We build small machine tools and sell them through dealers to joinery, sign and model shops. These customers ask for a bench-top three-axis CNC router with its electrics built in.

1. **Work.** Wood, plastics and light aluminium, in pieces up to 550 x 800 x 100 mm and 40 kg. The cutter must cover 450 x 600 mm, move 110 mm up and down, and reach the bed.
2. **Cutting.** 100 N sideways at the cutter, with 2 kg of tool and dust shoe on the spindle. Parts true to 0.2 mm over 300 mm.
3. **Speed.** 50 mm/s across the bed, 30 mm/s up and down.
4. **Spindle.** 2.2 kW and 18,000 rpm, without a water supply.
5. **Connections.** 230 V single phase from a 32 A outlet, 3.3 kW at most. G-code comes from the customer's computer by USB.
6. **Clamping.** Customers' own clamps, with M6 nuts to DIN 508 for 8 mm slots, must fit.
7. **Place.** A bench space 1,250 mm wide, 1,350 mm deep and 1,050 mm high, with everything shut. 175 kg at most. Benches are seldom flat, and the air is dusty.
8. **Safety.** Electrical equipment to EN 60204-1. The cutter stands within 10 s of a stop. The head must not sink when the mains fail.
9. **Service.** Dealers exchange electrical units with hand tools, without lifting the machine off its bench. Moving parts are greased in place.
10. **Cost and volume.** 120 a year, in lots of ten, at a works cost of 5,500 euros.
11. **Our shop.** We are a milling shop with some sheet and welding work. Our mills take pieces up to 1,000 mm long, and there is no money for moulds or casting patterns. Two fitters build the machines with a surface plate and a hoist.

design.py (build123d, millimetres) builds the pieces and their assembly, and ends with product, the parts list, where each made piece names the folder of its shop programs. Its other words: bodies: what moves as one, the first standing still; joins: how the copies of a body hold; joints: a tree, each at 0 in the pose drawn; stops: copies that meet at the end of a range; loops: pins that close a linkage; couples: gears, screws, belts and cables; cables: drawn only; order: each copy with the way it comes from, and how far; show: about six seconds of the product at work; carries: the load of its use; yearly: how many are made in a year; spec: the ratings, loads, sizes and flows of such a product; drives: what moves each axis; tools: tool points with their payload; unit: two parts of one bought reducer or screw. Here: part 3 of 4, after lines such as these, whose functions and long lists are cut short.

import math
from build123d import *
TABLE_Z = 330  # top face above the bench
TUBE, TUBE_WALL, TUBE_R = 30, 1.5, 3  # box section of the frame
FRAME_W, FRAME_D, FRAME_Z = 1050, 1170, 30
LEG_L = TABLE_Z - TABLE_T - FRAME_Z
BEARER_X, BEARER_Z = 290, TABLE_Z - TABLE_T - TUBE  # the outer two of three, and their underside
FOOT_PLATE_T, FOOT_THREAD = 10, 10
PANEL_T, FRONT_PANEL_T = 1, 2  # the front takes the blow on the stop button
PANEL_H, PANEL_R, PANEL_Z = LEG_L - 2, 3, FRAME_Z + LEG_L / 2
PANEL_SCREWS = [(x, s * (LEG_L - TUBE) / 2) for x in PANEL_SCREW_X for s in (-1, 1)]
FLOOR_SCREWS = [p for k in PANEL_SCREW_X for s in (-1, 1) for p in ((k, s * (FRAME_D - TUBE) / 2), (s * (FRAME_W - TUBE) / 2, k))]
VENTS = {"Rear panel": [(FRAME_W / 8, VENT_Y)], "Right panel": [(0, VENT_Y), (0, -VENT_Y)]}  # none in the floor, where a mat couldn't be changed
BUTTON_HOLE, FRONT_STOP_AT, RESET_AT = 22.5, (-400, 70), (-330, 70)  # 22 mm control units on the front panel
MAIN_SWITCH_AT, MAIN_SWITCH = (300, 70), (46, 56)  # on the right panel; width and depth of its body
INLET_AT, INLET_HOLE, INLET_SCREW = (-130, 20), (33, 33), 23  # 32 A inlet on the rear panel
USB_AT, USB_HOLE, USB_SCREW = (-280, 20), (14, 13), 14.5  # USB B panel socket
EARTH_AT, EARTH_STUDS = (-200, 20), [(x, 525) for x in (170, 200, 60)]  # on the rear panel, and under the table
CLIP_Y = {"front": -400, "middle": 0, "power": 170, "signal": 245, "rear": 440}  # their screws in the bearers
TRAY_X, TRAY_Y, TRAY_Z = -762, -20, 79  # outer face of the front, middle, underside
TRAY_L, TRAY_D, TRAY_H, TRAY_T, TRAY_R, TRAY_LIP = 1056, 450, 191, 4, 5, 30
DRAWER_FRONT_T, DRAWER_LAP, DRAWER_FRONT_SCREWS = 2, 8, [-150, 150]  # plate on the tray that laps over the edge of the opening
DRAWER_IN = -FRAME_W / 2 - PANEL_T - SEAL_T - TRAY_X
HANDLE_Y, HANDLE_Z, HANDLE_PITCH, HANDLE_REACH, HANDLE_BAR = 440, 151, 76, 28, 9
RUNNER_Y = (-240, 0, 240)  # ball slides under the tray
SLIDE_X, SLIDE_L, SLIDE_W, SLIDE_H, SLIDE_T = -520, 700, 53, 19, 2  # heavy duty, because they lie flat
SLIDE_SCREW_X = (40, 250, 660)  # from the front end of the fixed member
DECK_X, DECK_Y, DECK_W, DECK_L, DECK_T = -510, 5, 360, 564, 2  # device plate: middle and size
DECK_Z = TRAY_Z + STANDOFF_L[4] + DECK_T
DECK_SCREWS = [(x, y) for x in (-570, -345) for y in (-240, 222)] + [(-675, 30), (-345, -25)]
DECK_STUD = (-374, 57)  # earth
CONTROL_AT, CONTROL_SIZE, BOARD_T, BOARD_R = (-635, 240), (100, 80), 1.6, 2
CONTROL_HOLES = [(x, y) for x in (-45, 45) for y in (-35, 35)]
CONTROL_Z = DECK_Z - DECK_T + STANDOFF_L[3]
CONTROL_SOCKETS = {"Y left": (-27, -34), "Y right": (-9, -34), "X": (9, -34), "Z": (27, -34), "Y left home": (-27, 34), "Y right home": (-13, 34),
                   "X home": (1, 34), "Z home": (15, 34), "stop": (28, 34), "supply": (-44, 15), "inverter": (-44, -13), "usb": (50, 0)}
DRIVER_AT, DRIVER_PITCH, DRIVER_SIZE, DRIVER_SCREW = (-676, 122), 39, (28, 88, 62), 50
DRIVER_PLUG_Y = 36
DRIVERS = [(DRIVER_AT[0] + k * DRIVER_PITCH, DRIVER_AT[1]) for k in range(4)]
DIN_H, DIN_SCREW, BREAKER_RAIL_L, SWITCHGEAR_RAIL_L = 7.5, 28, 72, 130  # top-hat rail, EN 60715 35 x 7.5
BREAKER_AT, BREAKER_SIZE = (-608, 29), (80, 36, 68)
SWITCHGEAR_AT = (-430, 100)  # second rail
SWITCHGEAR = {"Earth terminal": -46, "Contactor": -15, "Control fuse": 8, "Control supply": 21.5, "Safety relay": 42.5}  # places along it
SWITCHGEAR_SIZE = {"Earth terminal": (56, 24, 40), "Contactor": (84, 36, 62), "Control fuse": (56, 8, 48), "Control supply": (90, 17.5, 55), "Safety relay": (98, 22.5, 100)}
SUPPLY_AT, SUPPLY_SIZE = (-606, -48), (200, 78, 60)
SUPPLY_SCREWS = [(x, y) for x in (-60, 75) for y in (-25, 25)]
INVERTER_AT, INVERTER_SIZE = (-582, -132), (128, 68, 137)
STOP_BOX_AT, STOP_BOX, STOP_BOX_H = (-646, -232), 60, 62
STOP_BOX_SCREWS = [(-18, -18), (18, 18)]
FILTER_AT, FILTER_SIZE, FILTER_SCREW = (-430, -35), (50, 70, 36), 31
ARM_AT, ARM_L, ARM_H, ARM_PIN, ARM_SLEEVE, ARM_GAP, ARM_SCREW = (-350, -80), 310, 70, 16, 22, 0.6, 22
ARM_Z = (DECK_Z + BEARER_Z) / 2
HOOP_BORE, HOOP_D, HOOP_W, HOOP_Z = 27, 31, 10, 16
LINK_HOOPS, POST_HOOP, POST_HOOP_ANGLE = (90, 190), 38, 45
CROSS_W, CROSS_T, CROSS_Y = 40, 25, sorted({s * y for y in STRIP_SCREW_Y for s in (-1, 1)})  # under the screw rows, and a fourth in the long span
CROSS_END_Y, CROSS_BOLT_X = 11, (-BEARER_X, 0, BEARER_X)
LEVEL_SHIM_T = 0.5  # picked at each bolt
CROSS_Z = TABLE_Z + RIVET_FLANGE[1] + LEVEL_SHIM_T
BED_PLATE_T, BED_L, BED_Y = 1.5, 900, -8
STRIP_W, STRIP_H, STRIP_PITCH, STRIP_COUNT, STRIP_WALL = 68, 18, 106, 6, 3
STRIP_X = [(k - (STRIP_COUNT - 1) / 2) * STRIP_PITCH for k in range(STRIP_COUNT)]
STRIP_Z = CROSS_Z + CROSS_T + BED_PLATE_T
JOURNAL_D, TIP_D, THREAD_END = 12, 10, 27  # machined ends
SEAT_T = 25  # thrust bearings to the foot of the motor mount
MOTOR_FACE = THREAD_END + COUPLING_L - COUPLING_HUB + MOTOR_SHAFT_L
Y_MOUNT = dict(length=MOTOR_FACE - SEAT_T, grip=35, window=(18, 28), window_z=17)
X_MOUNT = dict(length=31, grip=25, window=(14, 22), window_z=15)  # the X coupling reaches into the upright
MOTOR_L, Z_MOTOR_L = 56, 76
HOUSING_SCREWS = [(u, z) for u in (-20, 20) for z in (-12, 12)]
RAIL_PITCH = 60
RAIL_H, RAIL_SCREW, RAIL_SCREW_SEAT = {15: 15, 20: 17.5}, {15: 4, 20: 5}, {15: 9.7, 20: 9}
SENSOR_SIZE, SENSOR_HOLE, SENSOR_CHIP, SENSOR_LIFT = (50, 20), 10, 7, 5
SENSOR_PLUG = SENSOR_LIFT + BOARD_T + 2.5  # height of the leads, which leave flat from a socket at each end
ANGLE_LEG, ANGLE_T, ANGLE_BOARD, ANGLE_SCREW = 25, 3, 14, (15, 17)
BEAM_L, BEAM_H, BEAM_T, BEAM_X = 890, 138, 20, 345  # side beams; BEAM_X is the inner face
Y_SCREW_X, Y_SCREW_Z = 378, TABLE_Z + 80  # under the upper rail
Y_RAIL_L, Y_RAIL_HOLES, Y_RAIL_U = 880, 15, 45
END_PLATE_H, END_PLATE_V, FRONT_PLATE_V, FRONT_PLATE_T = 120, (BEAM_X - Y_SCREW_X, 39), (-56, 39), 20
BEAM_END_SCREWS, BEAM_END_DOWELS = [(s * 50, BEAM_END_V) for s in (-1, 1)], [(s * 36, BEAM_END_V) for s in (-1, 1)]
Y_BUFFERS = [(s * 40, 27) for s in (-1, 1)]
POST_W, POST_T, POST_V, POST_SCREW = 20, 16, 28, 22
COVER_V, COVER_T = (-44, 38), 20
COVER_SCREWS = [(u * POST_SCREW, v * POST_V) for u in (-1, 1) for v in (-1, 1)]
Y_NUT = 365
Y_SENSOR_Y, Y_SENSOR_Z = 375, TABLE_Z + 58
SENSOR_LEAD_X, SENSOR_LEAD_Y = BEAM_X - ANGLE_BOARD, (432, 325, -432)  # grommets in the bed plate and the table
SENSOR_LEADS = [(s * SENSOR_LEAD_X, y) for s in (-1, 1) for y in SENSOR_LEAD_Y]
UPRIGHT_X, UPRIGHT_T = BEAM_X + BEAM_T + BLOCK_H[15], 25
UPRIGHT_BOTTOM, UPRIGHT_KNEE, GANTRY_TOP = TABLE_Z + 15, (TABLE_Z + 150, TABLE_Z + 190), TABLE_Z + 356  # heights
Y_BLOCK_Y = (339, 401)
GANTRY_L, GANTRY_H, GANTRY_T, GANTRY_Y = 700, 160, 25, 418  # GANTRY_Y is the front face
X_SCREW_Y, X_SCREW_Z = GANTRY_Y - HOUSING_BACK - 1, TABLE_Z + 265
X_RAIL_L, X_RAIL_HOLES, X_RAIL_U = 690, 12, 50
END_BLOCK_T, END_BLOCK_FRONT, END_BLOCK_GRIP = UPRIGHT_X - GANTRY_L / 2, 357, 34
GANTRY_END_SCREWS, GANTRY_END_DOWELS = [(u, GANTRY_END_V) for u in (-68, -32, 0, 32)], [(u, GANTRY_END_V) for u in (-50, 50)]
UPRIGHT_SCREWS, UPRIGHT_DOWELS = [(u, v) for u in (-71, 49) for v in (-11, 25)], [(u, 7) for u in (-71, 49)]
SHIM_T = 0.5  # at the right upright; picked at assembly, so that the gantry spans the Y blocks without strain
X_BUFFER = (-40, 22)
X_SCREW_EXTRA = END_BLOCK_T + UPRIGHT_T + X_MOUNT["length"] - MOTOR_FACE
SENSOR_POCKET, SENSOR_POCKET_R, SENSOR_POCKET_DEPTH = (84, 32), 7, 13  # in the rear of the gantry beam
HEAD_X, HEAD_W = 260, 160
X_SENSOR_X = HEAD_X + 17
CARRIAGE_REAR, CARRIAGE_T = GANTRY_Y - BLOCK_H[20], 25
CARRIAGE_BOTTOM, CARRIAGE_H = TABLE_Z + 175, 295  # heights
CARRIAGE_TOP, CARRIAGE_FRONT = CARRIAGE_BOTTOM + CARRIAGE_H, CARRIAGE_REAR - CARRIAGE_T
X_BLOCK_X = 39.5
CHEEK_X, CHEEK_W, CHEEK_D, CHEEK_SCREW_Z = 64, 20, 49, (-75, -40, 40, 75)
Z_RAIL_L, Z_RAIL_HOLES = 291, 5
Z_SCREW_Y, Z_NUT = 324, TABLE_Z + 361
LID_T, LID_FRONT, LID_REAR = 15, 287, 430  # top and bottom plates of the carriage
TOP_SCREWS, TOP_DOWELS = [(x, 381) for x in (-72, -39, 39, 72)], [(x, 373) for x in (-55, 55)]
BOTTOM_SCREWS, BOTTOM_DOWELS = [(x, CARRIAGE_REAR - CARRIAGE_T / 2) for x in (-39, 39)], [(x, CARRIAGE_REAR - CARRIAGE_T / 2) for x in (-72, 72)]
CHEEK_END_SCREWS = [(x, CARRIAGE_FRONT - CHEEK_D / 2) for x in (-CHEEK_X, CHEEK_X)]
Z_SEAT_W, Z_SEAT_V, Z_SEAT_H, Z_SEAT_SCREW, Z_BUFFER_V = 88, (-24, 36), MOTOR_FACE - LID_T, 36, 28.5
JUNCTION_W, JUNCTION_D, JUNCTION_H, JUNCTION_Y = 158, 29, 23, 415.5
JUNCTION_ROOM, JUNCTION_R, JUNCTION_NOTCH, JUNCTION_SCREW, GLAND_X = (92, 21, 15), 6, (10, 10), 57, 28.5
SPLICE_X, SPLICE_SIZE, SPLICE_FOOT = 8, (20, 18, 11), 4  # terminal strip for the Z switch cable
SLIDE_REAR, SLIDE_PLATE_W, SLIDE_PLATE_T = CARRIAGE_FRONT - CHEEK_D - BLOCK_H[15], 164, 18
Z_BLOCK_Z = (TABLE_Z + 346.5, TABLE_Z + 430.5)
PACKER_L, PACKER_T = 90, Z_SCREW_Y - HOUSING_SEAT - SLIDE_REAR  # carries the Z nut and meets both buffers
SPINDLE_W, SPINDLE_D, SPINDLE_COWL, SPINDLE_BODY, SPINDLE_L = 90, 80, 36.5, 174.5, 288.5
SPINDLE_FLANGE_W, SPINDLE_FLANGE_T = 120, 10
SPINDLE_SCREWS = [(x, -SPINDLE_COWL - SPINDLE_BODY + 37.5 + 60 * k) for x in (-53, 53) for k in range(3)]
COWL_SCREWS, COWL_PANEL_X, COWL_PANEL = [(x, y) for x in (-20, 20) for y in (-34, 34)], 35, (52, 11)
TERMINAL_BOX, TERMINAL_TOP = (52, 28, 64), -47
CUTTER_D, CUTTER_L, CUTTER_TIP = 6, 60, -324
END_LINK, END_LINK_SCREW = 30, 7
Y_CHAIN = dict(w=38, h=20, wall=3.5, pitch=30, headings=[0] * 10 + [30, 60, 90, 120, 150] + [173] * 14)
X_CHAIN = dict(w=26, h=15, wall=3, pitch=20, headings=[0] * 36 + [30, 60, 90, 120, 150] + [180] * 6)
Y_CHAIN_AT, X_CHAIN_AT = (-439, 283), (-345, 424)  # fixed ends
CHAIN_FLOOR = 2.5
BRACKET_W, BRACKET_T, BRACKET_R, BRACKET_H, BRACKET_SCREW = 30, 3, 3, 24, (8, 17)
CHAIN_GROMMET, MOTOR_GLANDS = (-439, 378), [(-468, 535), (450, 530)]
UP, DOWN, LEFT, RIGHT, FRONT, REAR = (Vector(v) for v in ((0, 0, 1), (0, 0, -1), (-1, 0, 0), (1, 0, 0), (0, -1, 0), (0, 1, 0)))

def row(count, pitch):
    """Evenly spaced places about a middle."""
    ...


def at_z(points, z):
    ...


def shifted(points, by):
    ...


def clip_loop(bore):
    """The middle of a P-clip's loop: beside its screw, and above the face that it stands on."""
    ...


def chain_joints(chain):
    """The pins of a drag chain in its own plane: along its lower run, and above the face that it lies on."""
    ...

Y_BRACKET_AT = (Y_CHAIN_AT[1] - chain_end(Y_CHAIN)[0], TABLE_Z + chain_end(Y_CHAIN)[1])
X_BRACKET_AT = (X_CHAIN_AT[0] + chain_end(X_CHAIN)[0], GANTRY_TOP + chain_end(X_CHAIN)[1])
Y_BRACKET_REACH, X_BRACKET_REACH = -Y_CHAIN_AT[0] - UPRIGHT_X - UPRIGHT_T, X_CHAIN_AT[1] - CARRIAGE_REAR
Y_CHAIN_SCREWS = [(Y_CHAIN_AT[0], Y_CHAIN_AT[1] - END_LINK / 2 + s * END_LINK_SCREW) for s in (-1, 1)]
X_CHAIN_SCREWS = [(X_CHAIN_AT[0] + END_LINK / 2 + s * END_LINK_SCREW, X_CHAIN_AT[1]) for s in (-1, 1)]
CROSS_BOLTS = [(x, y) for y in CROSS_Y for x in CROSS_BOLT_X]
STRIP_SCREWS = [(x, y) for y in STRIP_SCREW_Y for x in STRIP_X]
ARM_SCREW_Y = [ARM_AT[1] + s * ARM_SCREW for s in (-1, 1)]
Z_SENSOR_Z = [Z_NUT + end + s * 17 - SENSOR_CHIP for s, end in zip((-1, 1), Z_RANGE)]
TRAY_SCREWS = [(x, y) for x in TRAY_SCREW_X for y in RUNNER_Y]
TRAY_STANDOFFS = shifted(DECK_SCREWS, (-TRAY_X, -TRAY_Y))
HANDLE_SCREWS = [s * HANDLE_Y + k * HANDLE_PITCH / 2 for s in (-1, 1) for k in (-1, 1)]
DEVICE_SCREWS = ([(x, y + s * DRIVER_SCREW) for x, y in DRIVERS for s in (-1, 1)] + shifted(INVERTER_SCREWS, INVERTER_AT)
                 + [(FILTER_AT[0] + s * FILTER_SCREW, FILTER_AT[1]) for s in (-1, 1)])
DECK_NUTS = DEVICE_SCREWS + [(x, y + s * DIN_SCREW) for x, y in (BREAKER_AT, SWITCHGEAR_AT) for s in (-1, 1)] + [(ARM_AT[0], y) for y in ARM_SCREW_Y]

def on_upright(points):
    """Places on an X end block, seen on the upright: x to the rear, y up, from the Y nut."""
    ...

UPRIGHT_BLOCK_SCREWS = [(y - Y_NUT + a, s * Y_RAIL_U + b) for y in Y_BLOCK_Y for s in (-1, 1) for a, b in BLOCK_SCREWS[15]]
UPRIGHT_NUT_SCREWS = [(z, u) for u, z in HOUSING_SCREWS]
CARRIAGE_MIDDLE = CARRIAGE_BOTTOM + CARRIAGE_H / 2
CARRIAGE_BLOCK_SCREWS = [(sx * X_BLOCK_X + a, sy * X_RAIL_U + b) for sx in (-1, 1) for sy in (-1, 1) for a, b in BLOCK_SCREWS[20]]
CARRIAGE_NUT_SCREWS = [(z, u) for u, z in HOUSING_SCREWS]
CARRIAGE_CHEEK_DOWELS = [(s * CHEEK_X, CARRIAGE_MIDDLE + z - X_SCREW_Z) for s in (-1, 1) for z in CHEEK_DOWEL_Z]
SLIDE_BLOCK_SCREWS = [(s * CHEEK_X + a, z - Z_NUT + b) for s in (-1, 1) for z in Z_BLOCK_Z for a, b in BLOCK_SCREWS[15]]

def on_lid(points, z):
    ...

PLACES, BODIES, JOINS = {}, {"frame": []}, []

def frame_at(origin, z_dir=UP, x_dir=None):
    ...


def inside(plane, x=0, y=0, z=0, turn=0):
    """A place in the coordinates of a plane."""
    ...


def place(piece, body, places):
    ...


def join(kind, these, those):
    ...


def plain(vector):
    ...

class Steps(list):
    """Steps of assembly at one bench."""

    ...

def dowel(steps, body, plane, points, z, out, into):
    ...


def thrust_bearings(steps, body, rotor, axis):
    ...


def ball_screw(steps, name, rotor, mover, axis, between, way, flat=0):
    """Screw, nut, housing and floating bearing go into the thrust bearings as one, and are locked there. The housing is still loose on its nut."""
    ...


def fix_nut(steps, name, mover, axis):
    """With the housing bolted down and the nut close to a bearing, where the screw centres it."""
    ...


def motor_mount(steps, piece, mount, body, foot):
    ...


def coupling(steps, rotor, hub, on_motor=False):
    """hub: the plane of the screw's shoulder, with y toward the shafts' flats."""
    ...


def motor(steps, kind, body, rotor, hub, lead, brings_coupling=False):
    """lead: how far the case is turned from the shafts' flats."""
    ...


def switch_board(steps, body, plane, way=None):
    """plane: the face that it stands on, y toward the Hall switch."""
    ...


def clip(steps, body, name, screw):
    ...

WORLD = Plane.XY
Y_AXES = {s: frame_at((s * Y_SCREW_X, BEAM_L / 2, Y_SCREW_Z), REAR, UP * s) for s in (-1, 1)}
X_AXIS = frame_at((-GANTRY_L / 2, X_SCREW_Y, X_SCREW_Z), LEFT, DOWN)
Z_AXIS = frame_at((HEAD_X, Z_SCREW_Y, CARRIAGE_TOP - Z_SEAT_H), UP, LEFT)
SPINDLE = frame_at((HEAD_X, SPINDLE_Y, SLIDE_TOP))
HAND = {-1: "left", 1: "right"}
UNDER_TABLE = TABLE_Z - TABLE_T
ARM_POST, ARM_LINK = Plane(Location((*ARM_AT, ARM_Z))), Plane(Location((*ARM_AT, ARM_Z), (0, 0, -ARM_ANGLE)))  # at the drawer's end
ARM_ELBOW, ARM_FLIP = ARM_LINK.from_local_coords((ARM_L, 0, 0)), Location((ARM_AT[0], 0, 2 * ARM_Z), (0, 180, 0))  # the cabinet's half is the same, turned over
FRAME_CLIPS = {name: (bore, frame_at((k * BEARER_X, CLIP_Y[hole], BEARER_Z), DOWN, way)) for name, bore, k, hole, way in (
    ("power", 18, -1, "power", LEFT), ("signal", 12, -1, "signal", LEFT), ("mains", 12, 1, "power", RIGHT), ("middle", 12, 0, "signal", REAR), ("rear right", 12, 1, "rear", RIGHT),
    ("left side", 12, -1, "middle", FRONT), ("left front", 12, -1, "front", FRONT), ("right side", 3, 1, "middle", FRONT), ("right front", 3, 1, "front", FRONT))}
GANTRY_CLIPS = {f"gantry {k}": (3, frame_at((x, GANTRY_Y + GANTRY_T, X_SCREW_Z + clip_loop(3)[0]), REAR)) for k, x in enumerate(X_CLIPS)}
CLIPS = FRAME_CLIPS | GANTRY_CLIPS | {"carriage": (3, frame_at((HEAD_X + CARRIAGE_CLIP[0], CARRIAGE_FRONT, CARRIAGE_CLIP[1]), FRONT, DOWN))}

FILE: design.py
def lay_cabinet(steps):
    """The frame is MIG welded, the top stitch welded to it from below."""
    x, y, low, high = (FRAME_W - TUBE) / 2, (FRAME_D - TUBE) / 2, FRAME_Z + TUBE / 2, FRAME_Z + LEG_L - TUBE / 2
    leg = lambda sx, sy: frame_at((sx * x, sy * y, PANEL_Z), FRONT, UP)
    legs, sides, ends = {}, {}, {}
    for sx in (-1, 1):
        bench = Steps()
        legs[sx, -1] = bench.fit("Leg", "frame", leg(sx, -1))
        for z in (low, high):
            sides[sx, z] = bench.fit("Side tube", "frame", frame_at((sx * x, 0, z), RIGHT * sx, FRONT * sx), REAR)
        legs[sx, 1] = bench.fit("Leg", "frame", leg(sx, 1), REAR)
        for sy in (-1, 1):
            join("weld", legs[sx, sy], sides[sx, low] + sides[sx, high] + bench.fit("Foot plate", "frame", Pos(sx * x, sy * y, FRAME_Z - FOOT_PLATE_T), DOWN))
        steps.unit(HAND[sx] + " side frame", bench, None if sx < 0 else RIGHT)
        if sx < 0:
            for sy, z in ((sy, z) for sy in (-1, 1) for z in (low, high)):
                ends[sy, z] = steps.fit("End tube", "frame", frame_at((0, sy * y, z), REAR * sy, RIGHT * sy), RIGHT)
            runners = steps.fit("Runner tube", "frame", [Pos(0, TRAY_Y + y, low) for y in RUNNER_Y], RIGHT)
    for (sy, _), tube in ends.items():
        join("weld", tube, legs[-1, sy] + legs[1, sy])
    join("weld", runners, sides[-1, low] + sides[1, low])
    bearers = steps.fit("Bearer tube", "frame", [frame_at((k * BEARER_X, 0, high), DOWN, REAR) for k in (-1, 0, 1)], UP)
    join("weld", bearers, ends[-1, high] + ends[1, high])
    bench = Steps()
    top = bench.fit("Table top", "frame", Pos(0, 0, UNDER_TABLE))
    join("press", bench.fit("Earth stud", "frame", [frame_at(at, DOWN) for at in at_z(EARTH_STUDS, TABLE_Z)], UP, 20), top)
    steps.unit("table top", bench, UP)
    join("weld", top, bearers + sides[-1, high] + sides[1, high] + ends[-1, high] + ends[1, high])
    for x, bearer in zip(CROSS_BOLT_X, bearers):
        join("crimp", steps.fasten("Rivet nut", "frame", WORLD, [(x, y, TABLE_Z) for y in CROSS_Y], UP, 20), [bearer])
    join("snap", steps.fasten("Grommet 15", "frame", WORLD, [(*CHAIN_GROMMET, UNDER_TABLE)], UP, 15), top)
    join("snap", steps.fasten("Grommet 5", "frame", WORLD, at_z(SENSOR_LEADS, UNDER_TABLE), UP, 15), top)
    steps.fasten("Table gland", "frame", WORLD, at_z(MOTOR_GLANDS, TABLE_Z), UP, 15)
    steps.fasten("Gland nut", "frame", WORLD, at_z(MOTOR_GLANDS, UNDER_TABLE), DOWN, 15)
    steps.fasten("Earth nut", "frame", WORLD, at_z(EARTH_STUDS, UNDER_TABLE), DOWN, 20)
    for name in FRAME_CLIPS:
        clip(steps, "frame", name, "Tapping screw")


def lay_bed(steps):
    """The frame is built on a surface plate, and lowered on to shims that fill the gap measured at each bolt."""
    bench = Steps()
    for y in CROSS_Y:
        member = bench.fit("Cross member", "frame", Pos(0, y, CROSS_Z), UP)
        for out in (LEFT, RIGHT):
            dowel(bench, "frame", frame_at((out.X * BEAM_X, y, CROSS_Z + CROSS_T / 2), out), [(0, 0)], 0, UP, member)
    for s in (-1, 1):
        lay_y_side(bench, s)
    steps.fasten("Levelling shim", "frame", WORLD, at_z(CROSS_BOLTS, CROSS_Z - LEVEL_SHIM_T), UP, 15)
    steps.unit("bed frame", bench, UP, 150)
    steps.fasten("Bed screw", "frame", WORLD, at_z(CROSS_BOLTS, CROSS_Z + CROSS_T - 7))
    plate = steps.fit("Bed plate", "frame", Pos(0, 0, CROSS_Z + CROSS_T), REAR, BED_L + 150)
    steps.fit("Bed strip", "frame", [Pos(x, BED_Y, STRIP_Z) for x in STRIP_X], UP)
    steps.fasten("Cap screw M6x16", "frame", WORLD, at_z(STRIP_SCREWS, STRIP_Z + STRIP_WALL))
    join("snap", steps.fasten("Grommet 5", "frame", WORLD, at_z(SENSOR_LEADS, CROSS_Z + CROSS_T), UP, 15), plate)


def lay_y_side(steps, s):
    bench, axis, rotor, out = Steps(), Y_AXES[s], f"{HAND[s]} Y screw", RIGHT * s
    inner = frame_at((s * BEAM_X, 0, Y_SCREW_Z), out, REAR * s)
    beam = bench.fit("Side beam", "frame", inner)
    dowel(bench, "frame", axis, BEAM_END_DOWELS, 0, UP, beam)
    dowel(bench, "frame", axis, BEAM_END_DOWELS, -BEAM_L, DOWN, beam)
    bench.fit("Y rail", "frame", [inside(inner, 0, k * Y_RAIL_U, BEAM_T) for k in (-1, 1)], out, 30)
    bench.fasten("Cap screw M5x25", "frame", inner, [(x, k * Y_RAIL_U, 0) for x in row(Y_RAIL_HOLES, RAIL_PITCH) for k in (-1, 1)], DOWN, 35)
    for k in (-1, 1):
        bracket = frame_at((s * BEAM_X, k * Y_SENSOR_Y, Y_SENSOR_Z), UP, REAR * s)
        bench.fit("Switch bracket", "frame", bracket, -out, 30)
        bench.fasten("Button screw M4x12", "frame", bracket, [(j * ANGLE_SCREW[0], ANGLE_T, ANGLE_SCREW[1]) for j in (-1, 1)], REAR, 40)
        switch_board(bench, "frame", frame_at(bracket.from_local_coords((0, ANGLE_BOARD, ANGLE_T)), UP, FRONT * s), -out)
    steps.unit(HAND[s] + " side beam", bench, out, 60)
    steps.fasten("Cap screw M6x25", "frame", WORLD, [(s * (BEAM_X + BEAM_T - 7), y + k * CROSS_END_Y, CROSS_Z + CROSS_T / 2) for y in CROSS_Y for k in (-1, 1)], out)
    for y, nipple in zip(Y_BLOCK_Y, (FRONT, REAR)):
        steps.fit("Y guide block", "gantry", [frame_at((s * (BEAM_X + BEAM_T), y, Y_SCREW_Z + k * Y_RAIL_U), out, nipple) for k in (-1, 1)], REAR, 200)
    plate = Steps()
    plate.fit("Rear plate", "frame", axis)
    thrust_bearings(plate, "frame", rotor, axis)
    plate.fasten("Buffer", "frame", axis, [(-s * Y_BUFFERS[1][0], Y_BUFFERS[1][1], 0)], DOWN, 20)
    steps.unit(HAND[s] + " rear plate", plate, REAR, 30)
    steps.fasten("Cap screw M6x30", "frame", axis, at_z(BEAM_END_SCREWS, SEAT_T - 7))
    ball_screw(steps, "Y", rotor, "gantry", axis, BEAM_L, [FRONT * 50, out * 70])
    face = -BEAM_L - FRONT_PLATE_T
    steps.fit("Front plate", "frame", inside(axis, z=face), FRONT, 30)
    steps.fasten("Cap screw M6x25", "frame", axis, at_z(BEAM_END_SCREWS, face + 7), DOWN)
    steps.fasten("Buffer", "frame", axis, [(-s * Y_BUFFERS[1][0], Y_BUFFERS[1][1], -BEAM_L)], UP, 20)
    steps.fit("Cover post", "frame", [inside(axis, 0, k * POST_V, face - POST_T) for k in (-1, 1)], FRONT, 30)
    steps.fit("End cover", "frame", inside(axis, z=face - POST_T - COVER_T), FRONT, 30)
    steps.fasten("Cap screw M6x40", "frame", axis, at_z(COVER_SCREWS, face - POST_T - COVER_T + 7), DOWN)
    hub = axis.offset(THREAD_END)
    coupling(steps, rotor, hub)
    motor_mount(steps, "Motor mount", Y_MOUNT, "frame", axis.offset(SEAT_T))
    motor(steps, "Stepper 56", "frame", rotor, hub, 90)


def lay_x_axis(steps):
    axis, front = X_AXIS, frame_at((0, GANTRY_Y, X_SCREW_Z), FRONT)
    beam = steps.fit("Gantry beam", "gantry", front)
    dowel(steps, "gantry", axis, GANTRY_END_DOWELS, 0, UP, beam)
    dowel(steps, "gantry", axis, GANTRY_END_DOWELS, -GANTRY_L, DOWN, beam)
    steps.fit("X rail", "gantry", [inside(front, 0, k * X_RAIL_U) for k in (-1, 1)], FRONT, 30)
    steps.fasten("Cap screw M5x20", "gantry", front, [(x, k * X_RAIL_U, RAIL_SCREW_SEAT[20]) for x in row(X_RAIL_HOLES, RAIL_PITCH) for k in (-1, 1)], UP, 35)
    for s in (-1, 1):
        steps.fit("X guide block", "carriage", [inside(front, HEAD_X + s * X_BLOCK_X, k * X_RAIL_U, turn=90 - 90 * s) for k in (-1, 1)], RIGHT, 190)
    bench = Steps()
    left = bench.fit("Left end block", "gantry", axis)
    thrust_bearings(bench, "gantry", "X screw", axis)
    steps.unit("left end block", bench, LEFT, 30)
    steps.fasten("Cap screw M8x50", "gantry", axis, at_z(GANTRY_END_SCREWS, END_BLOCK_GRIP), UP, 70)
    ball_screw(steps, "X", "X screw", "carriage", axis, GANTRY_L, [RIGHT * 95, FRONT * 70], 90)
    right = steps.fit("Right end block", "gantry", inside(axis, z=-GANTRY_L), RIGHT, 30)
    steps.fasten("Cap screw M8x50", "gantry", axis, at_z(GANTRY_END_SCREWS, -GANTRY_L - END_BLOCK_GRIP), DOWN, 70)
    for z, out, piece, thickness in ((0, UP, left, END_BLOCK_T), (-GANTRY_L, DOWN, right, END_BLOCK_T - SHIM_T)):
        steps.fasten("Buffer", "gantry", axis, [(*X_BUFFER, z)], -out, 20)
        dowel(steps, "gantry", axis, UPRIGHT_DOWELS, z + out.Z * thickness, out, piece)
    steps.fit("Gantry shim", "gantry", inside(axis, z=-GANTRY_L - END_BLOCK_T), RIGHT, 20)
    for s in (-1, 1):
        switch_board(steps, "gantry", frame_at((s * X_SENSOR_X, GANTRY_Y + GANTRY_T - SENSOR_POCKET_DEPTH, X_SCREW_Z), REAR, RIGHT * s))
    for name in GANTRY_CLIPS:
        clip(steps, "gantry", name, "Button screw M4x8")


def lay_carriage(steps):
    rear, axis = frame_at((HEAD_X, CARRIAGE_REAR, X_SCREW_Z), FRONT), Z_AXIS
    top, bottom = frame_at((HEAD_X, Z_SCREW_Y, CARRIAGE_TOP)), frame_at((HEAD_X, Z_SCREW_Y, CARRIAGE_BOTTOM - LID_T))
    plate = steps.fit("Carriage plate", "carriage", rear, FRONT)
    steps.fasten("Cap screw M5x20", "carriage", rear, at_z(CARRIAGE_BLOCK_SCREWS, CARRIAGE_T - 10), UP, 35)
    steps.fasten("Cap screw M5x16", "carriage", rear, at_z(CARRIAGE_NUT_SCREWS, CARRIAGE_T - 6), UP, 35)
    fix_nut(steps, "X", "carriage", X_AXIS)
    dowel(steps, "carriage", rear, CARRIAGE_CHEEK_DOWELS, CARRIAGE_T, UP, plate)
    for s in (-1, 1):
        cheek = frame_at((HEAD_X + s * CHEEK_X, CARRIAGE_FRONT, CARRIAGE_MIDDLE), FRONT, UP)
        steps.fit("Cheek", "carriage", cheek, FRONT)
        steps.fasten("Cap screw M5x50", "carriage", cheek, [(x, 0, CHEEK_D - 9) for x in CHEEK_SCREW_Z], UP, 70)
        steps.fit("Z rail", "carriage", inside(cheek, z=CHEEK_D), FRONT, 30)
        steps.fasten("Cap screw M4x20", "carriage", cheek, [(x, 0, CHEEK_D + RAIL_SCREW_SEAT[15]) for x in row(Z_RAIL_HOLES, RAIL_PITCH)], UP, 35)
        for z in Z_BLOCK_Z:
            steps.fit("Z guide block", "slide", frame_at((HEAD_X + s * CHEEK_X, CARRIAGE_FRONT - CHEEK_D, z), FRONT, DOWN * s), UP, 180)
    for z in Z_SENSOR_Z:
        switch_board(steps, "carriage", frame_at((HEAD_X, CARRIAGE_FRONT, z), FRONT))
    clip(steps, "carriage", "carriage", "Button screw M4x8")
    dowel(steps, "carriage", top, shifted(TOP_DOWELS, (0, -Z_SCREW_Y)), 0, UP, plate)
    dowel(steps, "carriage", bottom, shifted(BOTTOM_DOWELS, (0, -Z_SCREW_Y)), LID_T, DOWN, plate)
    bench = Steps()
    bench.fit("Z bearing block", "carriage", axis)
    thrust_bearings(bench, "carriage", "Z screw", axis)
    bench.fasten("Buffer", "carriage", axis, [(0, Z_BUFFER_V, 0)], DOWN, 20)
    bench.fit("Top plate", "carriage", top, UP, 20)
    bench.fasten("Cap screw M6x30", "carriage", top, [(s * Z_SEAT_SCREW, 0, LID_T) for s in (-1, 1)])
    steps.unit("top plate", bench, UP, 80)
    steps.fasten("Cap screw M6x30", "carriage", top, on_lid(TOP_SCREWS, LID_T))
    ball_screw(steps, "Z", "Z screw", "slide", axis, CARRIAGE_H - Z_SEAT_H, [DOWN * 50, FRONT * 90])
    steps.fit("Bottom plate", "carriage", bottom, DOWN, 30)
    steps.fasten("Cap screw M6x20", "carriage", bottom, on_lid(BOTTOM_SCREWS + CHEEK_END_SCREWS, 7), DOWN, 35)
    steps.fasten("Buffer", "carriage", bottom, [(0, -Z_BUFFER_V, LID_T)], UP, 20)
    motor(steps, "Stepper 76", "carriage", "Z screw", axis.offset(THREAD_END), -90, brings_coupling=True)
    junction = frame_at((HEAD_X, JUNCTION_Y, CARRIAGE_TOP + LID_T))
    steps.fit("Terminal strip", "carriage", inside(junction, SPLICE_X), UP, 20)
    steps.fasten("Cap screw M3x10", "carriage", junction, [(SPLICE_X, 0, SPLICE_FOOT)], UP, 20)
    steps.fit("Junction block", "carriage", junction, UP, 30)
    steps.fasten("Cap screw M6x35", "carriage", junction, [(s * JUNCTION_SCREW, 0, JUNCTION_H) for s in (-1, 1)])
    steps.fasten("Gland M12", "carriage", junction, [(s * GLAND_X, 0, JUNCTION_H) for s in (-1, 1)], UP, 20)

def lay_slide(steps):
    rear = frame_at((HEAD_X, SLIDE_REAR, Z_NUT), FRONT)
    steps.fit("Nut packer", "slide", inside(rear, z=-PACKER_T), FRONT, 30)
    steps.fit("Slide plate", "slide", rear, FRONT, 30)
    steps.fasten("Cap screw M4x16", "slide", rear, at_z(SLIDE_BLOCK_SCREWS, SLIDE_PLATE_T - 6), UP, 30)
    steps.fasten("Cap screw M5x35", "slide", rear, at_z(HOUSING_SCREWS, SLIDE_PLATE_T - 8))
    fix_nut(steps, "Z", "slide", Z_AXIS)
    bench, box = Steps(), (0, -SPINDLE_D / 2, TERMINAL_TOP)
    bench.put(place("Spindle body", "slide", SPINDLE) + place("Spindle rotor", "spindle", SPINDLE) + place("Spindle cowl", "slide", SPINDLE)
              + place("Spindle terminal box", "slide", inside(SPINDLE, *box)))
    bench.fasten("Cap screw M4x45", "slide", SPINDLE, at_z(COWL_SCREWS, 0))
    bench.fasten("Gland M16", "slide", SPINDLE, [(0, box[1] - TERMINAL_BOX[1] / 2 - 2, TERMINAL_TOP)], UP, 70)
    steps.unit("spindle", bench, FRONT)
    steps.fasten("Cap screw M6x25", "slide", SPINDLE, [(x, SPINDLE_D / 2 - SPINDLE_FLANGE_T, z) for x, z in SPINDLE_SCREWS], FRONT, 110)
    collet = steps.fit("Collet", "spindle", inside(SPINDLE, z=-SPINDLE_L), DOWN, 30)
    steps.fit("Collet nut", "spindle", inside(SPINDLE, z=-SPINDLE_L), DOWN, 30)
    join("clamp", steps.fit("Cutter", "spindle", inside(SPINDLE, z=CUTTER_TIP), DOWN, 40), collet)


def lay_gantry(steps):
    """It is built on the bench, standing on both uprights before the head goes on; then it is lowered in front of the Y blocks and pushed back over them."""
    bench, hub = Steps(), Plane(inside(X_AXIS, z=THREAD_END + X_SCREW_EXTRA, turn=90))
    sides = {s: frame_at((s * UPRIGHT_X, Y_NUT, Y_SCREW_Z), RIGHT) for s in (1, -1)}
    lay_x_axis(bench)
    coupling(bench, "X screw", hub)
    for s, side in sides.items():
        bench.fit(f"{HAND[s].title()} upright", "gantry", side, RIGHT * s, 70)
        bench.fasten("Cap screw M8x30", "gantry", side, at_z(on_upright(UPRIGHT_SCREWS), s * (UPRIGHT_T - 9)), UP * s, 45)
    motor_mount(bench, "X motor mount", X_MOUNT, "gantry", Plane(inside(X_AXIS, z=END_BLOCK_T + UPRIGHT_T, turn=90)))
    motor(bench, "Stepper 56", "gantry", "X screw", hub, 90)
    lay_carriage(bench)
    lay_slide(bench)
    steps.unit("gantry with head", bench, [FRONT * 170, UP * 250])
    for s, side in sides.items():
        steps.fasten("Cap screw M4x20", "gantry", side, at_z(UPRIGHT_BLOCK_SCREWS, s * (UPRIGHT_T - 9)), UP * s, 35)
        steps.fasten("Cap screw M5x20", "gantry", side, at_z(UPRIGHT_NUT_SCREWS, s * (UPRIGHT_T - 7)), UP * s, 35)
        fix_nut(steps, "Y", "gantry", Y_AXES[s])


def lay_chains(steps):
    for name, body, mover, chain, bracket, reach, way in (
            ("Y", "frame", "gantry", frame_at((*Y_CHAIN_AT, TABLE_Z), UP, FRONT), frame_at((-UPRIGHT_X - UPRIGHT_T, *Y_BRACKET_AT), UP, REAR), Y_BRACKET_REACH, LEFT),
            ("X", "gantry", "carriage", frame_at((*X_CHAIN_AT, GANTRY_TOP)), frame_at((X_BRACKET_AT[0], CARRIAGE_REAR, X_BRACKET_AT[1])), X_BRACKET_REACH, REAR)):
        bench = Steps()
        bench.put(place(f"{name} drag chain", body, chain) + place(f"{name} drag chain loop", mover, chain))
        bench.fit(f"{name} chain bracket", mover, bracket, UP, 20)
        holes = [(s * END_LINK_SCREW, reach) for s in (-1, 1)]
        bench.fasten("Countersunk screw M4x12", mover, bracket, at_z(holes, -CHAIN_FLOOR), DOWN, 25)
        bench.fasten("Stop nut", mover, bracket, at_z(holes, BRACKET_T), UP, 15)
        steps.unit(f"{name} chain", bench, way, 80)
        steps.fasten("Button screw M4x10", mover, bracket, [(s * BRACKET_SCREW[0], BRACKET_T, BRACKET_SCREW[1]) for s in (-1, 1)], REAR)
    steps.fasten("Countersunk screw M4x10", "frame", WORLD, at_z(Y_CHAIN_SCREWS, TABLE_Z + CHAIN_FLOOR), UP, 30)
    steps.fasten("Stop nut", "frame", WORLD, at_z(Y_CHAIN_SCREWS, UNDER_TABLE), DOWN, 20)
    steps.fasten("Countersunk screw M4x10", "gantry", WORLD, at_z(X_CHAIN_SCREWS, GANTRY_TOP + CHAIN_FLOOR), UP, 30)


def lay_electrics(steps):
    deck, below = frame_at((0, 0, DECK_Z)), DECK_Z - DECK_T
    plate = steps.fit("Device plate", "drawer", Pos(DECK_X, DECK_Y, below))
    join("press", steps.fasten("Standoff M3", "drawer", WORLD, at_z(shifted(CONTROL_HOLES, CONTROL_AT), below), UP, 15), plate)
    join("press", steps.fasten("Clinch nut M4", "drawer", WORLD, at_z(DECK_NUTS, below), DOWN, 15), plate)
    join("press", steps.fit("Earth stud", "drawer", Pos(*DECK_STUD, below), DOWN, 20), plate)
    steps.fasten("Earth nut", "drawer", deck, [(*DECK_STUD, 0)], UP, 20)
    for name, at, devices in (("Breaker rail", BREAKER_AT, {"Breaker": 0}), ("Switchgear rail", SWITCHGEAR_AT, SWITCHGEAR)):
        rail = steps.fit(name, "drawer", inside(deck, *at), UP, 20)
        steps.fasten("Nylon patch screw M4x6", "drawer", deck, [(at[0], at[1] + s * DIN_SCREW, 1) for s in (-1, 1)], UP, 20)
        for piece, y in devices.items():
            join("clamp", steps.fit(piece, "drawer", inside(deck, at[0], at[1] + y, DIN_H), REAR, 130), rail)
    for x, y in DRIVERS:
        plugs = place("Driver plug", "drawer", [inside(deck, x, y + s * DRIVER_PLUG_Y, DRIVER_SIZE[2]) for s in (-1, 1)])
        steps.put(place("Stepper driver", "drawer", inside(deck, x, y)) + plugs, UP, 90)
    steps.fit("Inverter", "drawer", inside(deck, *INVERTER_AT), UP, 90)
    steps.fit("Inverter keypad", "drawer", inside(deck, INVERTER_AT[0] - INVERTER_SIZE[0] / 2 + 29, INVERTER_AT[1], INVERTER_SIZE[2]), UP, 20)
    steps.fit("Mains filter", "drawer", inside(deck, *FILTER_AT), UP, 90)
    steps.fasten("Nylon patch screw M4x6", "drawer", deck, at_z(DEVICE_SCREWS, 2), UP, 150)
    steps.fit("Power supply", "drawer", inside(deck, *SUPPLY_AT), UP, 150)
    steps.put(place("Stop box", "drawer", inside(deck, *STOP_BOX_AT)) + place("Stop button", "drawer", inside(deck, *STOP_BOX_AT, STOP_BOX_H)), UP, 150)
    steps.fasten("Nylon patch screw M4x6", "drawer", deck, at_z(shifted(SUPPLY_SCREWS, SUPPLY_AT), -DECK_T), DOWN, 20)
    steps.fasten("Button screw M4x10", "drawer", deck, at_z(shifted(STOP_BOX_SCREWS, STOP_BOX_AT), -DECK_T), DOWN, 20)
    steps.fit("Controller board", "drawer", Pos(*CONTROL_AT, CONTROL_Z), UP, 90)
    steps.fasten("Button screw M3x8", "drawer", WORLD, at_z(shifted(CONTROL_HOLES, CONTROL_AT), CONTROL_Z + BOARD_T), UP, 30)


PANELS = {"Front panel": frame_at((0, -FRAME_D / 2, PANEL_Z), FRONT), "Rear panel": frame_at((0, FRAME_D / 2, PANEL_Z), REAR, LEFT),
          "Right panel": frame_at((FRAME_W / 2, 0, PANEL_Z), RIGHT), "Left panel": frame_at((-FRAME_W / 2, 0, PANEL_Z), LEFT, FRONT)}


def lay_panel(steps, name):
    bench, panel, thickness = Steps(), PANELS[name], FRONT_PANEL_T if name == "Front panel" else PANEL_T
    sheet = bench.fit(name, "frame", panel)
    controls = {"Front panel": [("Front stop button", "Contact block", FRONT_STOP_AT), ("Reset button", "Contact block", RESET_AT)],
                "Right panel": [("Main switch knob", "Main switch", MAIN_SWITCH_AT)]}
    for head, contacts, at in controls.get(name, []):
        bench.fasten(head, "frame", panel, [(*at, thickness)], UP, 20)
        bench.fit(contacts, "frame", inside(panel, *at), -panel.z_dir, 20)
    if name == "Rear panel":
        for piece, (x, y), screw in (("Mains inlet", INLET_AT, INLET_SCREW), ("USB socket", USB_AT, USB_SCREW)):
            bench.fit(piece, "frame", inside(panel, x, y), -panel.z_dir, 20)
            bench.fasten("Button screw M3x8", "frame", panel, [(x + s * screw, y, PANEL_T) for s in (-1, 1)], UP, 20)
        join("press", bench.fit("Earth stud", "frame", frame_at(panel.from_local_coords((*EARTH_AT, PANEL_T)), FRONT), REAR, 20), sheet)
        bench.fasten("Earth nut", "frame", panel, [(*EARTH_AT, 0)], DOWN, 20)
    for x, y in VENTS.get(name, []):
        join("glue", bench.fit("Vent mat", "frame", inside(panel, x, y, thickness), panel.z_dir, 20), sheet)
    steps.unit(name.lower(), bench, panel.z_dir, 260 if name == "Left panel" else 70)
    steps.fasten("Panel screw", "frame", panel, at_z(PANEL_SCREWS, thickness), UP, 20)


def lay_drawer(steps):
    for y in RUNNER_Y:
        track = frame_at((SLIDE_X, TRAY_Y + y, TRAY_Z - SLIDE_H))
        steps.put(place("Slide track", "frame", track) + place("Slide runner", "drawer", inside(track, -DRAWER_IN)), UP, 30)
        steps.fasten("Tapping screw", "frame", track, [(x, 0, SLIDE_T) for x in SLIDE_SCREW_X], UP, 30)
    lay_panel(steps, "Left panel")
    bench, floor = Steps(), frame_at((TRAY_X, TRAY_Y, TRAY_Z))
    tray = bench.fit("Drawer tray", "drawer", floor)
    join("press", bench.fasten("Standoff M4", "drawer", floor, at_z(TRAY_STANDOFFS, 0), UP, 15), tray)
    join("press", bench.fasten("Clinch nut M4", "drawer", floor, at_z(TRAY_SCREWS, TRAY_T), UP, 15), tray)
    cover, face = Steps(), frame_at((TRAY_X, TRAY_Y, TRAY_Z), LEFT, FRONT)
    front = cover.fit("Drawer front", "drawer", face)
    join("glue", cover.fit("Drawer seal", "drawer", face, RIGHT, 20), front)
    bench.unit("drawer front", cover, LEFT, 20)
    bench.fasten("Deck screw", "drawer", floor, [(-DRAWER_FRONT_T, y, HANDLE_Z) for y in DRAWER_FRONT_SCREWS], LEFT, 20)
    bench.fasten("Handle", "drawer", floor, [(-DRAWER_FRONT_T, s * HANDLE_Y, HANDLE_Z) for s in (-1, 1)], LEFT, 20)
    bench.fasten("Button screw M4x12", "drawer", floor, [(TRAY_T, y, HANDLE_Z) for y in HANDLE_SCREWS], RIGHT, 20)
    electrics = Steps()
    lay_electrics(electrics)
    bench.unit("device plate", electrics, UP, 200)
    bench.fasten("Deck screw", "drawer", WORLD, at_z(DECK_SCREWS, DECK_Z), UP, 200)
    steps.unit("drawer", bench, LEFT, 480)
    steps.fasten("Nylon patch screw M4x10", "drawer", floor, at_z(TRAY_SCREWS, -SLIDE_T), DOWN, 20)
    steps.put(place("Cable arm post", "drawer", ARM_POST) + place("Cable arm link", "outer cable arm", ARM_LINK) + place("Cable arm pin", "inner cable arm", Pos(ARM_ELBOW))
              + place("Cable arm link", "inner cable arm", ARM_FLIP * ARM_LINK.location) + place("Cable arm post", "frame", ARM_FLIP * ARM_POST.location),
              [LEFT * 20, FRONT * 620])
    steps.fasten("Nylon patch screw M4x6", "drawer", WORLD, [(ARM_AT[0], y, DECK_Z + 2) for y in ARM_SCREW_Y], UP, 20)
    steps.fasten("Tapping screw", "frame", WORLD, [(0, y, BEARER_Z - 2) for y in ARM_SCREW_Y], DOWN, 20)


def lay_floor(steps):
    steps.fit("Floor panel", "frame", Pos(0, 0, FRAME_Z - PANEL_T), DOWN, 40)
    steps.fasten("Panel screw", "frame", WORLD, at_z(FLOOR_SCREWS, FRAME_Z - PANEL_T), DOWN, 20)
    for k, (x, y) in enumerate((sx * (FRAME_W - TUBE) / 2, sy * (FRAME_D - TUBE) / 2) for sx in (-1, 1) for sy in (-1, 1)):
        bench = Steps()
        bench.fit("Levelling foot", "frame", Pos(x, y, 0))
        bench.fit("Foot nut", "frame", frame_at((x, y, FRAME_Z - FOOT_PLATE_T), DOWN), UP, 40)
        steps.unit(f"foot {k + 1}", bench, DOWN, 30)


# All that goes in from below is fitted while the bare cabinet is on trestles; it stands on its feet before the machine goes on.
ORDER = Steps()
lay_cabinet(ORDER)
lay_drawer(ORDER)
lay_floor(ORDER)
lay_bed(ORDER)
lay_gantry(ORDER)
lay_chains(ORDER)
for side in ("Front", "Rear", "Right"):
    lay_panel(ORDER, side + " panel")


def copies(piece, shape):
    return [where * shape for where in PLACES[piece]]


# ================================================================ Cables
#
# 230 V, 25 A    inlet - main switch on the right panel - breaker C25 - filter - contactor - inverter, all in 4 mm2; 2.5 mm2 to the 36 V supply and the control fuse.
#                With 2.2 kW at the cutter the inverter takes 19 A, the 36 V supply 2.8 A and the control 0.2 A. Every terminal in the drawer is finger-safe.
# Control        fuse T2A - safety relay, contactor coil and 12 V supply.
# Stop circuit   the button in the drawer and the one on the front open both channels of the safety relay, on its own 24 V. At once it takes the 5 V off the drivers'
#                step inputs, so that the motors stand and hold, and tells the inverter to brake the spindle in 5 s. After 6 s it drops the contactor, which cuts all five
#                motors. Either way stops the machine without the other. The reset button works through the contactor's mirror contact, so a welded pole is found.
# 36 V, 10 A     power supply - four drivers, each to its motor by 4 x 0.5 mm2, at 1,600 pulses a turn: 2.8 A a phase on Y left, Y right and X, 1.2 A on Z.
#                The Z motor's cable is 6 x 0.25 mm2 instead: two cores run from the 36 V poles of the Z driver's plug to the brake, which closes when they are dead.
# 220 V, 7.8 A   inverter - spindle by the blue screened cable, 3 x 1 mm2 and earth. The spindle's fan sits on its shaft.
# 12 V, 1.25 A   control supply - controller, which makes 5 V for the drivers' inputs and the switch boards and 0 to 10 V for the inverter. Its 0 V is earthed.
# Switch boards  two in series on each of Y left, Y right, X and Z, with a bridging plug in the second. They conduct while clear, so a broken lead stops the axis.
#                The controller keeps each one's offset. There are no encoders.
# Earth          inlet - first stud under the table; second stud - rear panel; third stud - earth terminal. From its clamps: device plate, filter, 36 V supply, 0 V,
#                and the inverter, where the spindle cable's earth core and screen end. Toothed washers bond the panels and the bed to the frame, and the tray and its front to the device plate.
# The cables in the chains and on the arm are high-flex types, tied to the end links and the hoops. Ties, lugs and the boards' plugs are not drawn

# Where each cable lies in its hoop of the arm, and in its clips
POWER = {"mains": (-7, 3), "Y left": (3.5, 7.5), "spindle": (9, 0), "Y right": (5, -7), "X": (-2, -9.5), "Z": (-7.5, -6), "earth": (1, -1.5)}
SIGNAL = {"stop": (-2, -7), "Z home": (-7, 1), "usb": (7, -2), "X home": (-3, 6), "Y left home": (1, 2), "Y right home": (5, 5)}
IN_CLIP = {"Y left": (-0.5, -4.4), "spindle": (-4.8, 2.5), "X": (1, 6), "Z": (5.5, 2), "Z home": (-3, 0), "X home": (2, -2), "Y left home": (2, 2),
           "Y right": (-2.7, 0), "usb": (2.3, 2.8), "earth": (2.8, -1.5), "Y right home": (0, -4.2), "stop": (-2, 0), "left link": (3, 0)}
CHAIN_LANES = {"spindle": ((2.5, -3), 11, -6), "Z": ((3.5, 3.5), 4, 0.5), "Z home": ((-2, 4), -2, 6.5), "X": ((-4, -2.5), -12, None), "X home": ((-5.5, 2), -7, None)}  # grommet, Y chain, X chain


def cable(d, finish, *stretches):
    """Stretches of (body, corners); a corner is rounded at four diameters, or at a radius given as its fourth number."""
    corners = [(body, Vector(*p[:3]), p[3] if len(p) > 3 else 4 * d) for body, points in stretches for p in points]
    ways = [(b[1] - a[1]).normalized() for a, b in zip(corners, corners[1:])]
    room = [(b[1] - a[1]).length / (1 if k in (0, len(ways) - 1) else 2) for k, (a, b) in enumerate(zip(corners, corners[1:]))]
    through = [(corners[0][0], corners[0][1], ways[0])]
    for k, (body, at, radius) in enumerate(corners[1:-1]):
        cut = min(max(radius * math.tan(math.radians(ways[k].get_angle(ways[k + 1])) / 2), 3), room[k], room[k + 1])
        through += [(body, at - ways[k] * cut, ways[k]), (body, at + ways[k + 1] * cut, ways[k + 1])]
    through.append((corners[-1][0], corners[-1][1], ways[-1]))
    kept = [p for p, q in zip(through, through[1:]) if (p[1] - q[1]).length > 1] + through[-1:]
    return {"d": d, "finish": finish, "through": [[body, plain(at), plain(way)] for body, at, way in kept]}


def socket(name):
    return CONTROL_AT[0] + CONTROL_SOCKETS[name][0], CONTROL_AT[1] + CONTROL_SOCKETS[name][1]


def drop(xy, low, high):
    """Straight up from a terminal."""
    return [(*xy, low), (*xy, high)]


def clipped(clip_name, name, *along):
    """Points of a cable on the line through a clip."""
    bore, plane = CLIPS[clip_name]
    (beside, high), (u, v) = clip_loop(bore), IN_CLIP.get(name, (0, 0))
    return [tuple(plane.from_local_coords((x, beside + u, high + v))) for x in along]


def over_arm(name, start, end):
    """From the drawer through the hoops of the arm, with slack round its elbow, and up to the clips under the table."""
    (u, v), level, trunk = (POWER[name], HOOP_Z, POWER_TRUNK) if name in POWER else (SIGNAL[name], -HOOP_Z, SIGNAL_TRUNK)
    post = Plane(inside(ARM_POST, turn=-POST_HOOP_ANGLE))
    on_post = [tuple(post.from_local_coords((x, u - POST_HOOP, level + v))) for x in (-70, 22)]
    on_link = [tuple(ARM_LINK.from_local_coords((x, u + y, level + v))) for x, y in ((60, -HOOP_D / 2), (215, -HOOP_D / 2), (ARM_L + 10, -45))]
    far_half = lambda points: [(ARM_AT[0] - x, y, z) for x, y, z in points[::-1]]
    return [("drawer", start + on_post), ("outer cable arm", on_link), ("inner cable arm", far_half(on_link)),
            ("frame", far_half(on_post) + [(trunk[0] - u, trunk[1], trunk[2] + v)] + end)]


def to_left(name):
    if name in POWER:
        return [(POWER_TRUNK[0] - POWER[name][0], 110, POWER_TRUNK[2] + POWER[name][1]), *clipped("power", name, -120, 90)]
    (x, _, z), (u, v) = SIGNAL_TRUNK, SIGNAL[name]
    return [(x - u, CLIP_Y["signal"] - u, z + v), *clipped("signal", name, -160, 70)]


def to_rear(name):
    return clipped("middle", name, -45, 60)


def y_chain_lane(name):
    """Up through the table, along the Y chain and out of its moving end."""
    (u, v), offset, _ = CHAIN_LANES[name]
    x = Y_CHAIN_AT[0] + offset
    pins = [(x, Y_CHAIN_AT[1] - along, TABLE_Z + high, 60) for along, high in chain_joints(Y_CHAIN)]
    rise = drop((CHAIN_GROMMET[0] + u, CHAIN_GROMMET[1] + v), LOOM_Z, TABLE_Z + 40)
    return [*rise, (x, Y_CHAIN_AT[1] + 18, TABLE_Z + 10), pins[9]], [*pins[11:18], pins[-2], (x, 445, pins[-1][2])]


def x_chain_lane(name):
    """Up the left upright, over its top and along the X chain."""
    _, lane, offset = CHAIN_LANES[name]
    y, x, above = X_CHAIN_AT[1] + offset, Y_CHAIN_AT[0] + lane, 10 * (name == "spindle")
    pins = [(X_CHAIN_AT[0] + along, y, GANTRY_TOP + high, 38) for along, high in chain_joints(X_CHAIN)]
    return [(x, 432, GANTRY_TOP + 22 + above), (-385, y + above, GANTRY_TOP + 20 + above), (X_CHAIN_AT[0] - 12, y, GANTRY_TOP + 8), (X_CHAIN_AT[0] + 60, y, GANTRY_TOP + 8)], pins[37:44]


def to_head(d, finish, name, start, *end):
    (fixed, moving), (lower, upper) = y_chain_lane(name), x_chain_lane(name)
    return cable(d, finish, *over_arm(name, start, to_left(name) + fixed), ("gantry", moving + lower), ("carriage", upper + end[0]), *[("slide", e) for e in end[1:]])


def from_driver(k):
    x, y = DRIVERS[k]
    return drop((x + 5, y - DRIVER_PLUG_Y), PLUG_Z, PLUG_Z + 44) + [(-480 - 6 * k, 150 - 19 * k, PLUG_Z + 44)]


def signal_lane(name, y):
    u, v = SIGNAL[name]
    return [(-496 + u, along, ARM_Z - HOOP_Z + v) for along in (y, 20)]


def from_controller(name, high):
    x, y = socket(name)
    return drop((x, y), BOARD_Z, high) + [(-560, y - 10, high)] + signal_lane(name, 215)


def y_switch(s, k):
    """Up through table and bed plate at the k-th grommet of a side, and flat into the nearest socket."""
    x, y, z = s * SENSOR_LEAD_X, SENSOR_LEAD_Y[k], Y_SENSOR_Z + ANGLE_T + SENSOR_PLUG
    board = math.copysign(Y_SENSOR_Y, y)
    return [(x, y, z), (x, board + math.copysign(SENSOR_SIZE[0] / 2, y - board), z)]


def y_link(s):
    """From the rear board of a side over the looms, and along the bearer to the front one."""
    name, x, (_, rear, front) = f"{HAND[s]} link", s * SENSOR_LEAD_X, SENSOR_LEAD_Y
    along = clipped(f"{HAND[s]} side", name, -30) + clipped(f"{HAND[s]} front", name, 26)
    return cable(3, JACKET, ("frame", [*y_switch(s, 1)[::-1], (x, rear, 312), (x, 120, 312), (x, 80, 290), *along, (x, front, LOOM_Z), *y_switch(s, 2)]))


def x_switch(x, way):
    """Out of a socket, and over the edge of the pocket."""
    y = GANTRY_Y + GANTRY_T
    return [(x + way * (SENSOR_SIZE[0] / 2 + along), high, X_SCREW_Z) for along, high in ((0, X_PLUG_Y), (5, X_PLUG_Y), (17, y + clip_loop(3)[1] + 0.5))]


def z_switch(k, side):
    """Out of a socket, to beside the path of the nut housing."""
    return [(HEAD_X + side * x, CARRIAGE_FRONT - SENSOR_PLUG, Z_SENSOR_Z[k]) for x in (SENSOR_SIZE[0] / 2, 42)]


def bridge(body, copy, side):
    """The wire of the plug that closes the line at the last board of a pair, from its middle pin to 0 V."""
    board = Plane(PLACES["Switch board"][copy - 1])
    loop = [(0, 0), (2, 0), (8, -3), (14, -3), (14, 5), (8, 5), (2, 2), (0, 2)]
    return cable(1, JACKET, (body, [tuple(board.from_local_coords((side * (SENSOR_SIZE[0] / 2 + x), side * y, SENSOR_PLUG - SENSOR_LIFT))) for x, y in loop]))


def to_stud(k):
    return drop(EARTH_STUDS[k], TABLE_Z - 45, TABLE_Z - 12)


def terminal(device, side, y, z, reach):
    """Out of the left (-1) or right (1) face of a device on the switchgear rail."""
    x, y = SWITCHGEAR_AT[0] + side * SWITCHGEAR_SIZE[device][0] / 2, SWITCHGEAR_AT[1] + SWITCHGEAR[device] + y
    return [(x, y, z), (x + side * reach, y, z)]


def to_supply(k):
    x, y = SUPPLY_TERMINALS[k]
    return [(x + 40 - 4.5 * k, y, DECK_Z + 41), (x, y, DECK_Z + 22)]


def wire(d, finish, *corners):
    return cable(d, finish, ("drawer", list(corners)))


JACKET, BLUE, ORANGE, EARTH, LIVE, NEUTRAL = "black rubber", "#2f6fc0 plastic", "#c9712c plastic", "#9bb52c plastic", "#6b4226 plastic", "#7fb2dd plastic"
MAINS_D, CORE_D = 11, {4: 4.2, 2.5: 3.6, 1.5: 3}  # 2 x 4 mm2 sheathed; single cores by their mm2
LOOM_Z, PLUG_Z, BOARD_Z, TERMINAL_Z = 282, DECK_Z + DRIVER_SIZE[2] + 11, CONTROL_Z + BOARD_T, DECK_Z + 30
POWER_TRUNK, SIGNAL_TRUNK = (80, 45, 280), (115, 20, 245)
LID_Z, CHAIN_Z = CARRIAGE_TOP + LID_T, X_BRACKET_AT[1] - X_CHAIN["h"] / 2
GLAND_Z, X_PLUG_Y = LID_Z + JUNCTION_H + 22, GANTRY_Y + GANTRY_T - SENSOR_POCKET_DEPTH + SENSOR_PLUG
BREAKER_IN, BREAKER_OUT = (BREAKER_AT[0] + s * BREAKER_SIZE[0] / 2 for s in (1, -1))
FILTER_IN, FILTER_OUT = (FILTER_AT[1] + s * FILTER_SIZE[1] / 2 for s in (-1, 1))
SUPPLY_TERMINALS, INVERTER_X = [(SUPPLY_AT[0] + SUPPLY_SIZE[0] / 2 - 7, SUPPLY_AT[1] + y) for y in row(7, 9.5)], INVERTER_AT[0] + INVERTER_SIZE[0] / 2
INLET, FRONT_CONTACTS = (-INLET_AT[0], FRAME_D / 2 - 28, PANEL_Z + INLET_AT[1]), (-FRAME_D / 2 + 42, PANEL_Z + FRONT_STOP_AT[1])
SWITCH_IN, SWITCH_OUT = ((FRAME_W / 2 - MAIN_SWITCH[1], MAIN_SWITCH_AT[0] + s * 16, PANEL_Z + MAIN_SWITCH_AT[1]) for s in (1, -1))
Y_MOTOR_END, X_MOTOR_LEAD = BEAM_L / 2 + MOTOR_FACE + MOTOR_L, -GANTRY_L / 2 - X_SCREW_EXTRA - MOTOR_FACE - MOTOR_L + 6

CABLES = [
    # Mains
    cable(MAINS_D, JACKET, ("frame", [(INLET[0] - 6, *INLET[1:]), (INLET[0] - 6, 470, INLET[2]), (380, *SWITCH_IN[1:]), SWITCH_IN])),
    cable(MAINS_D, JACKET, *over_arm("mains", [(BREAKER_IN, BREAKER_AT[1], TERMINAL_Z), *drop((-520, BREAKER_AT[1]), TERMINAL_Z, ARM_Z + HOOP_Z + 3)],
                                     [*clipped("mains", "mains", -200, 110), (400, *SWITCH_OUT[1:]), SWITCH_OUT])),
    *[w for k, core in enumerate((LIVE, NEUTRAL)) for w in (
        wire(CORE_D[4], core, *[(x, BREAKER_AT[1] + 9 - 18 * k, TERMINAL_Z) for x in (BREAKER_OUT, -672 + 6 * k)], (-672 + 6 * k, -3 + 6 * k, 102), (-492 + 6 * k, -3 + 6 * k, 102),
             (-492 + 6 * k, -96 + 6 * k, 102), *[(FILTER_AT[0] + 8 - 16 * k, y, 106) for y in (-96 + 6 * k, FILTER_IN)]),
        wire(CORE_D[4], core, *[(FILTER_AT[0] + 8 - 16 * k, y, 106) for y in (FILTER_OUT, 20 + 6 * k)], (-350 - 6 * k, 20 + 6 * k, 106), *terminal("Contactor", 1, -4.5 - 9 * k, TERMINAL_Z, 38 - 6 * k)[::-1]),
        wire(CORE_D[4], core, *terminal("Contactor", -1, -4.5 - 9 * k, 131, 24 - 6 * k), (-496 + 6 * k, 20, 146), *[(x, -114 - 9 * k, 141) for x in (-496 + 6 * k, INVERTER_X)]),
        wire(CORE_D[2.5], core, *terminal("Contactor", -1, -4.5 - 9 * k, 124, 35 - 5 * k), (-507 + 5 * k, 40, 132), *to_supply(6 - k)))],
    # Control
    wire(CORE_D[2.5], LIVE, *terminal("Contactor", 1, -4.5, 128, 18), *terminal("Control fuse", 1, 0, 126, 32)[::-1]),
    wire(CORE_D[2.5], NEUTRAL, *terminal("Contactor", 1, -13.5, 128, 26), *terminal("Control supply", 1, -4, 128, 23)[::-1]),
    wire(CORE_D[1.5], LIVE, *terminal("Control fuse", 1, 0, 110, 34), *terminal("Control supply", 1, 4, 118, 17)[::-1]),
    *[wire(CORE_D[1.5], core, *terminal("Control supply", 1, 4 - 8 * k, 132, 17 + 12 * k), *terminal("Safety relay", 1, 3 + 5 * k, 141, 13 + 12 * k)[::-1]) for k, core in enumerate((LIVE, NEUTRAL))],
    wire(6, JACKET, *terminal("Safety relay", -1, -3, 108, 22), *terminal("Contactor", -1, 10, 108, 29)[::-1]),
    # Earth
    cable(CORE_D[4], EARTH, ("frame", [(INLET[0] + 10, *INLET[1:]), (INLET[0] + 10, EARTH_STUDS[0][1], INLET[2]), *to_stud(0)])),
    cable(CORE_D[4], EARTH, ("frame", [(-EARTH_AT[0], FRAME_D / 2 - 11, INLET[2]), (*EARTH_STUDS[1], INLET[2]), *to_stud(1)])),
    cable(CORE_D[4], EARTH, *over_arm("earth", [*terminal("Earth terminal", -1, 3, 116, 22), (-480, 45, ARM_Z + HOOP_Z)], to_rear("earth") + to_stud(2))),
    wire(CORE_D[4], EARTH, *terminal("Earth terminal", 1, 3, 120, 28), (*DECK_STUD, DECK_Z + 10)),
    wire(CORE_D[4], EARTH, *terminal("Earth terminal", 1, -9, 118, 18), (-384, FILTER_AT[1] + 20, 118), (FILTER_AT[0] + FILTER_SIZE[0] / 2, FILTER_AT[1] + 20, 118)),
    wire(CORE_D[4], EARTH, *terminal("Earth terminal", -1, -9, 110, 18), (-476, -60, 118), *[(x, -105, 136) for x in (-484, INVERTER_X)]),
    wire(CORE_D[2.5], EARTH, *terminal("Earth terminal", -1, -3, 110, 28), (-486, 0, 124), *to_supply(4)),
    wire(CORE_D[1.5], EARTH, *terminal("Earth terminal", -1, 9, 116, 55), *terminal("Control supply", -1, -4, 118, 38)[::-1]),
    # Stop circuit
    wire(5, JACKET, *terminal("Safety relay", 1, 6, 110, 48), (-333, 0, 110), (-372, -45, 110), *[(x, STOP_BOX_AT[1], 110) for x in (-372, STOP_BOX_AT[0] + STOP_BOX / 2)]),
    wire(4, JACKET, *terminal("Safety relay", 1, -4, 110, 41), (-340, 4, 110), (-379, -41, 110), *[(x, -158, 141) for x in (-379, INVERTER_X)]),
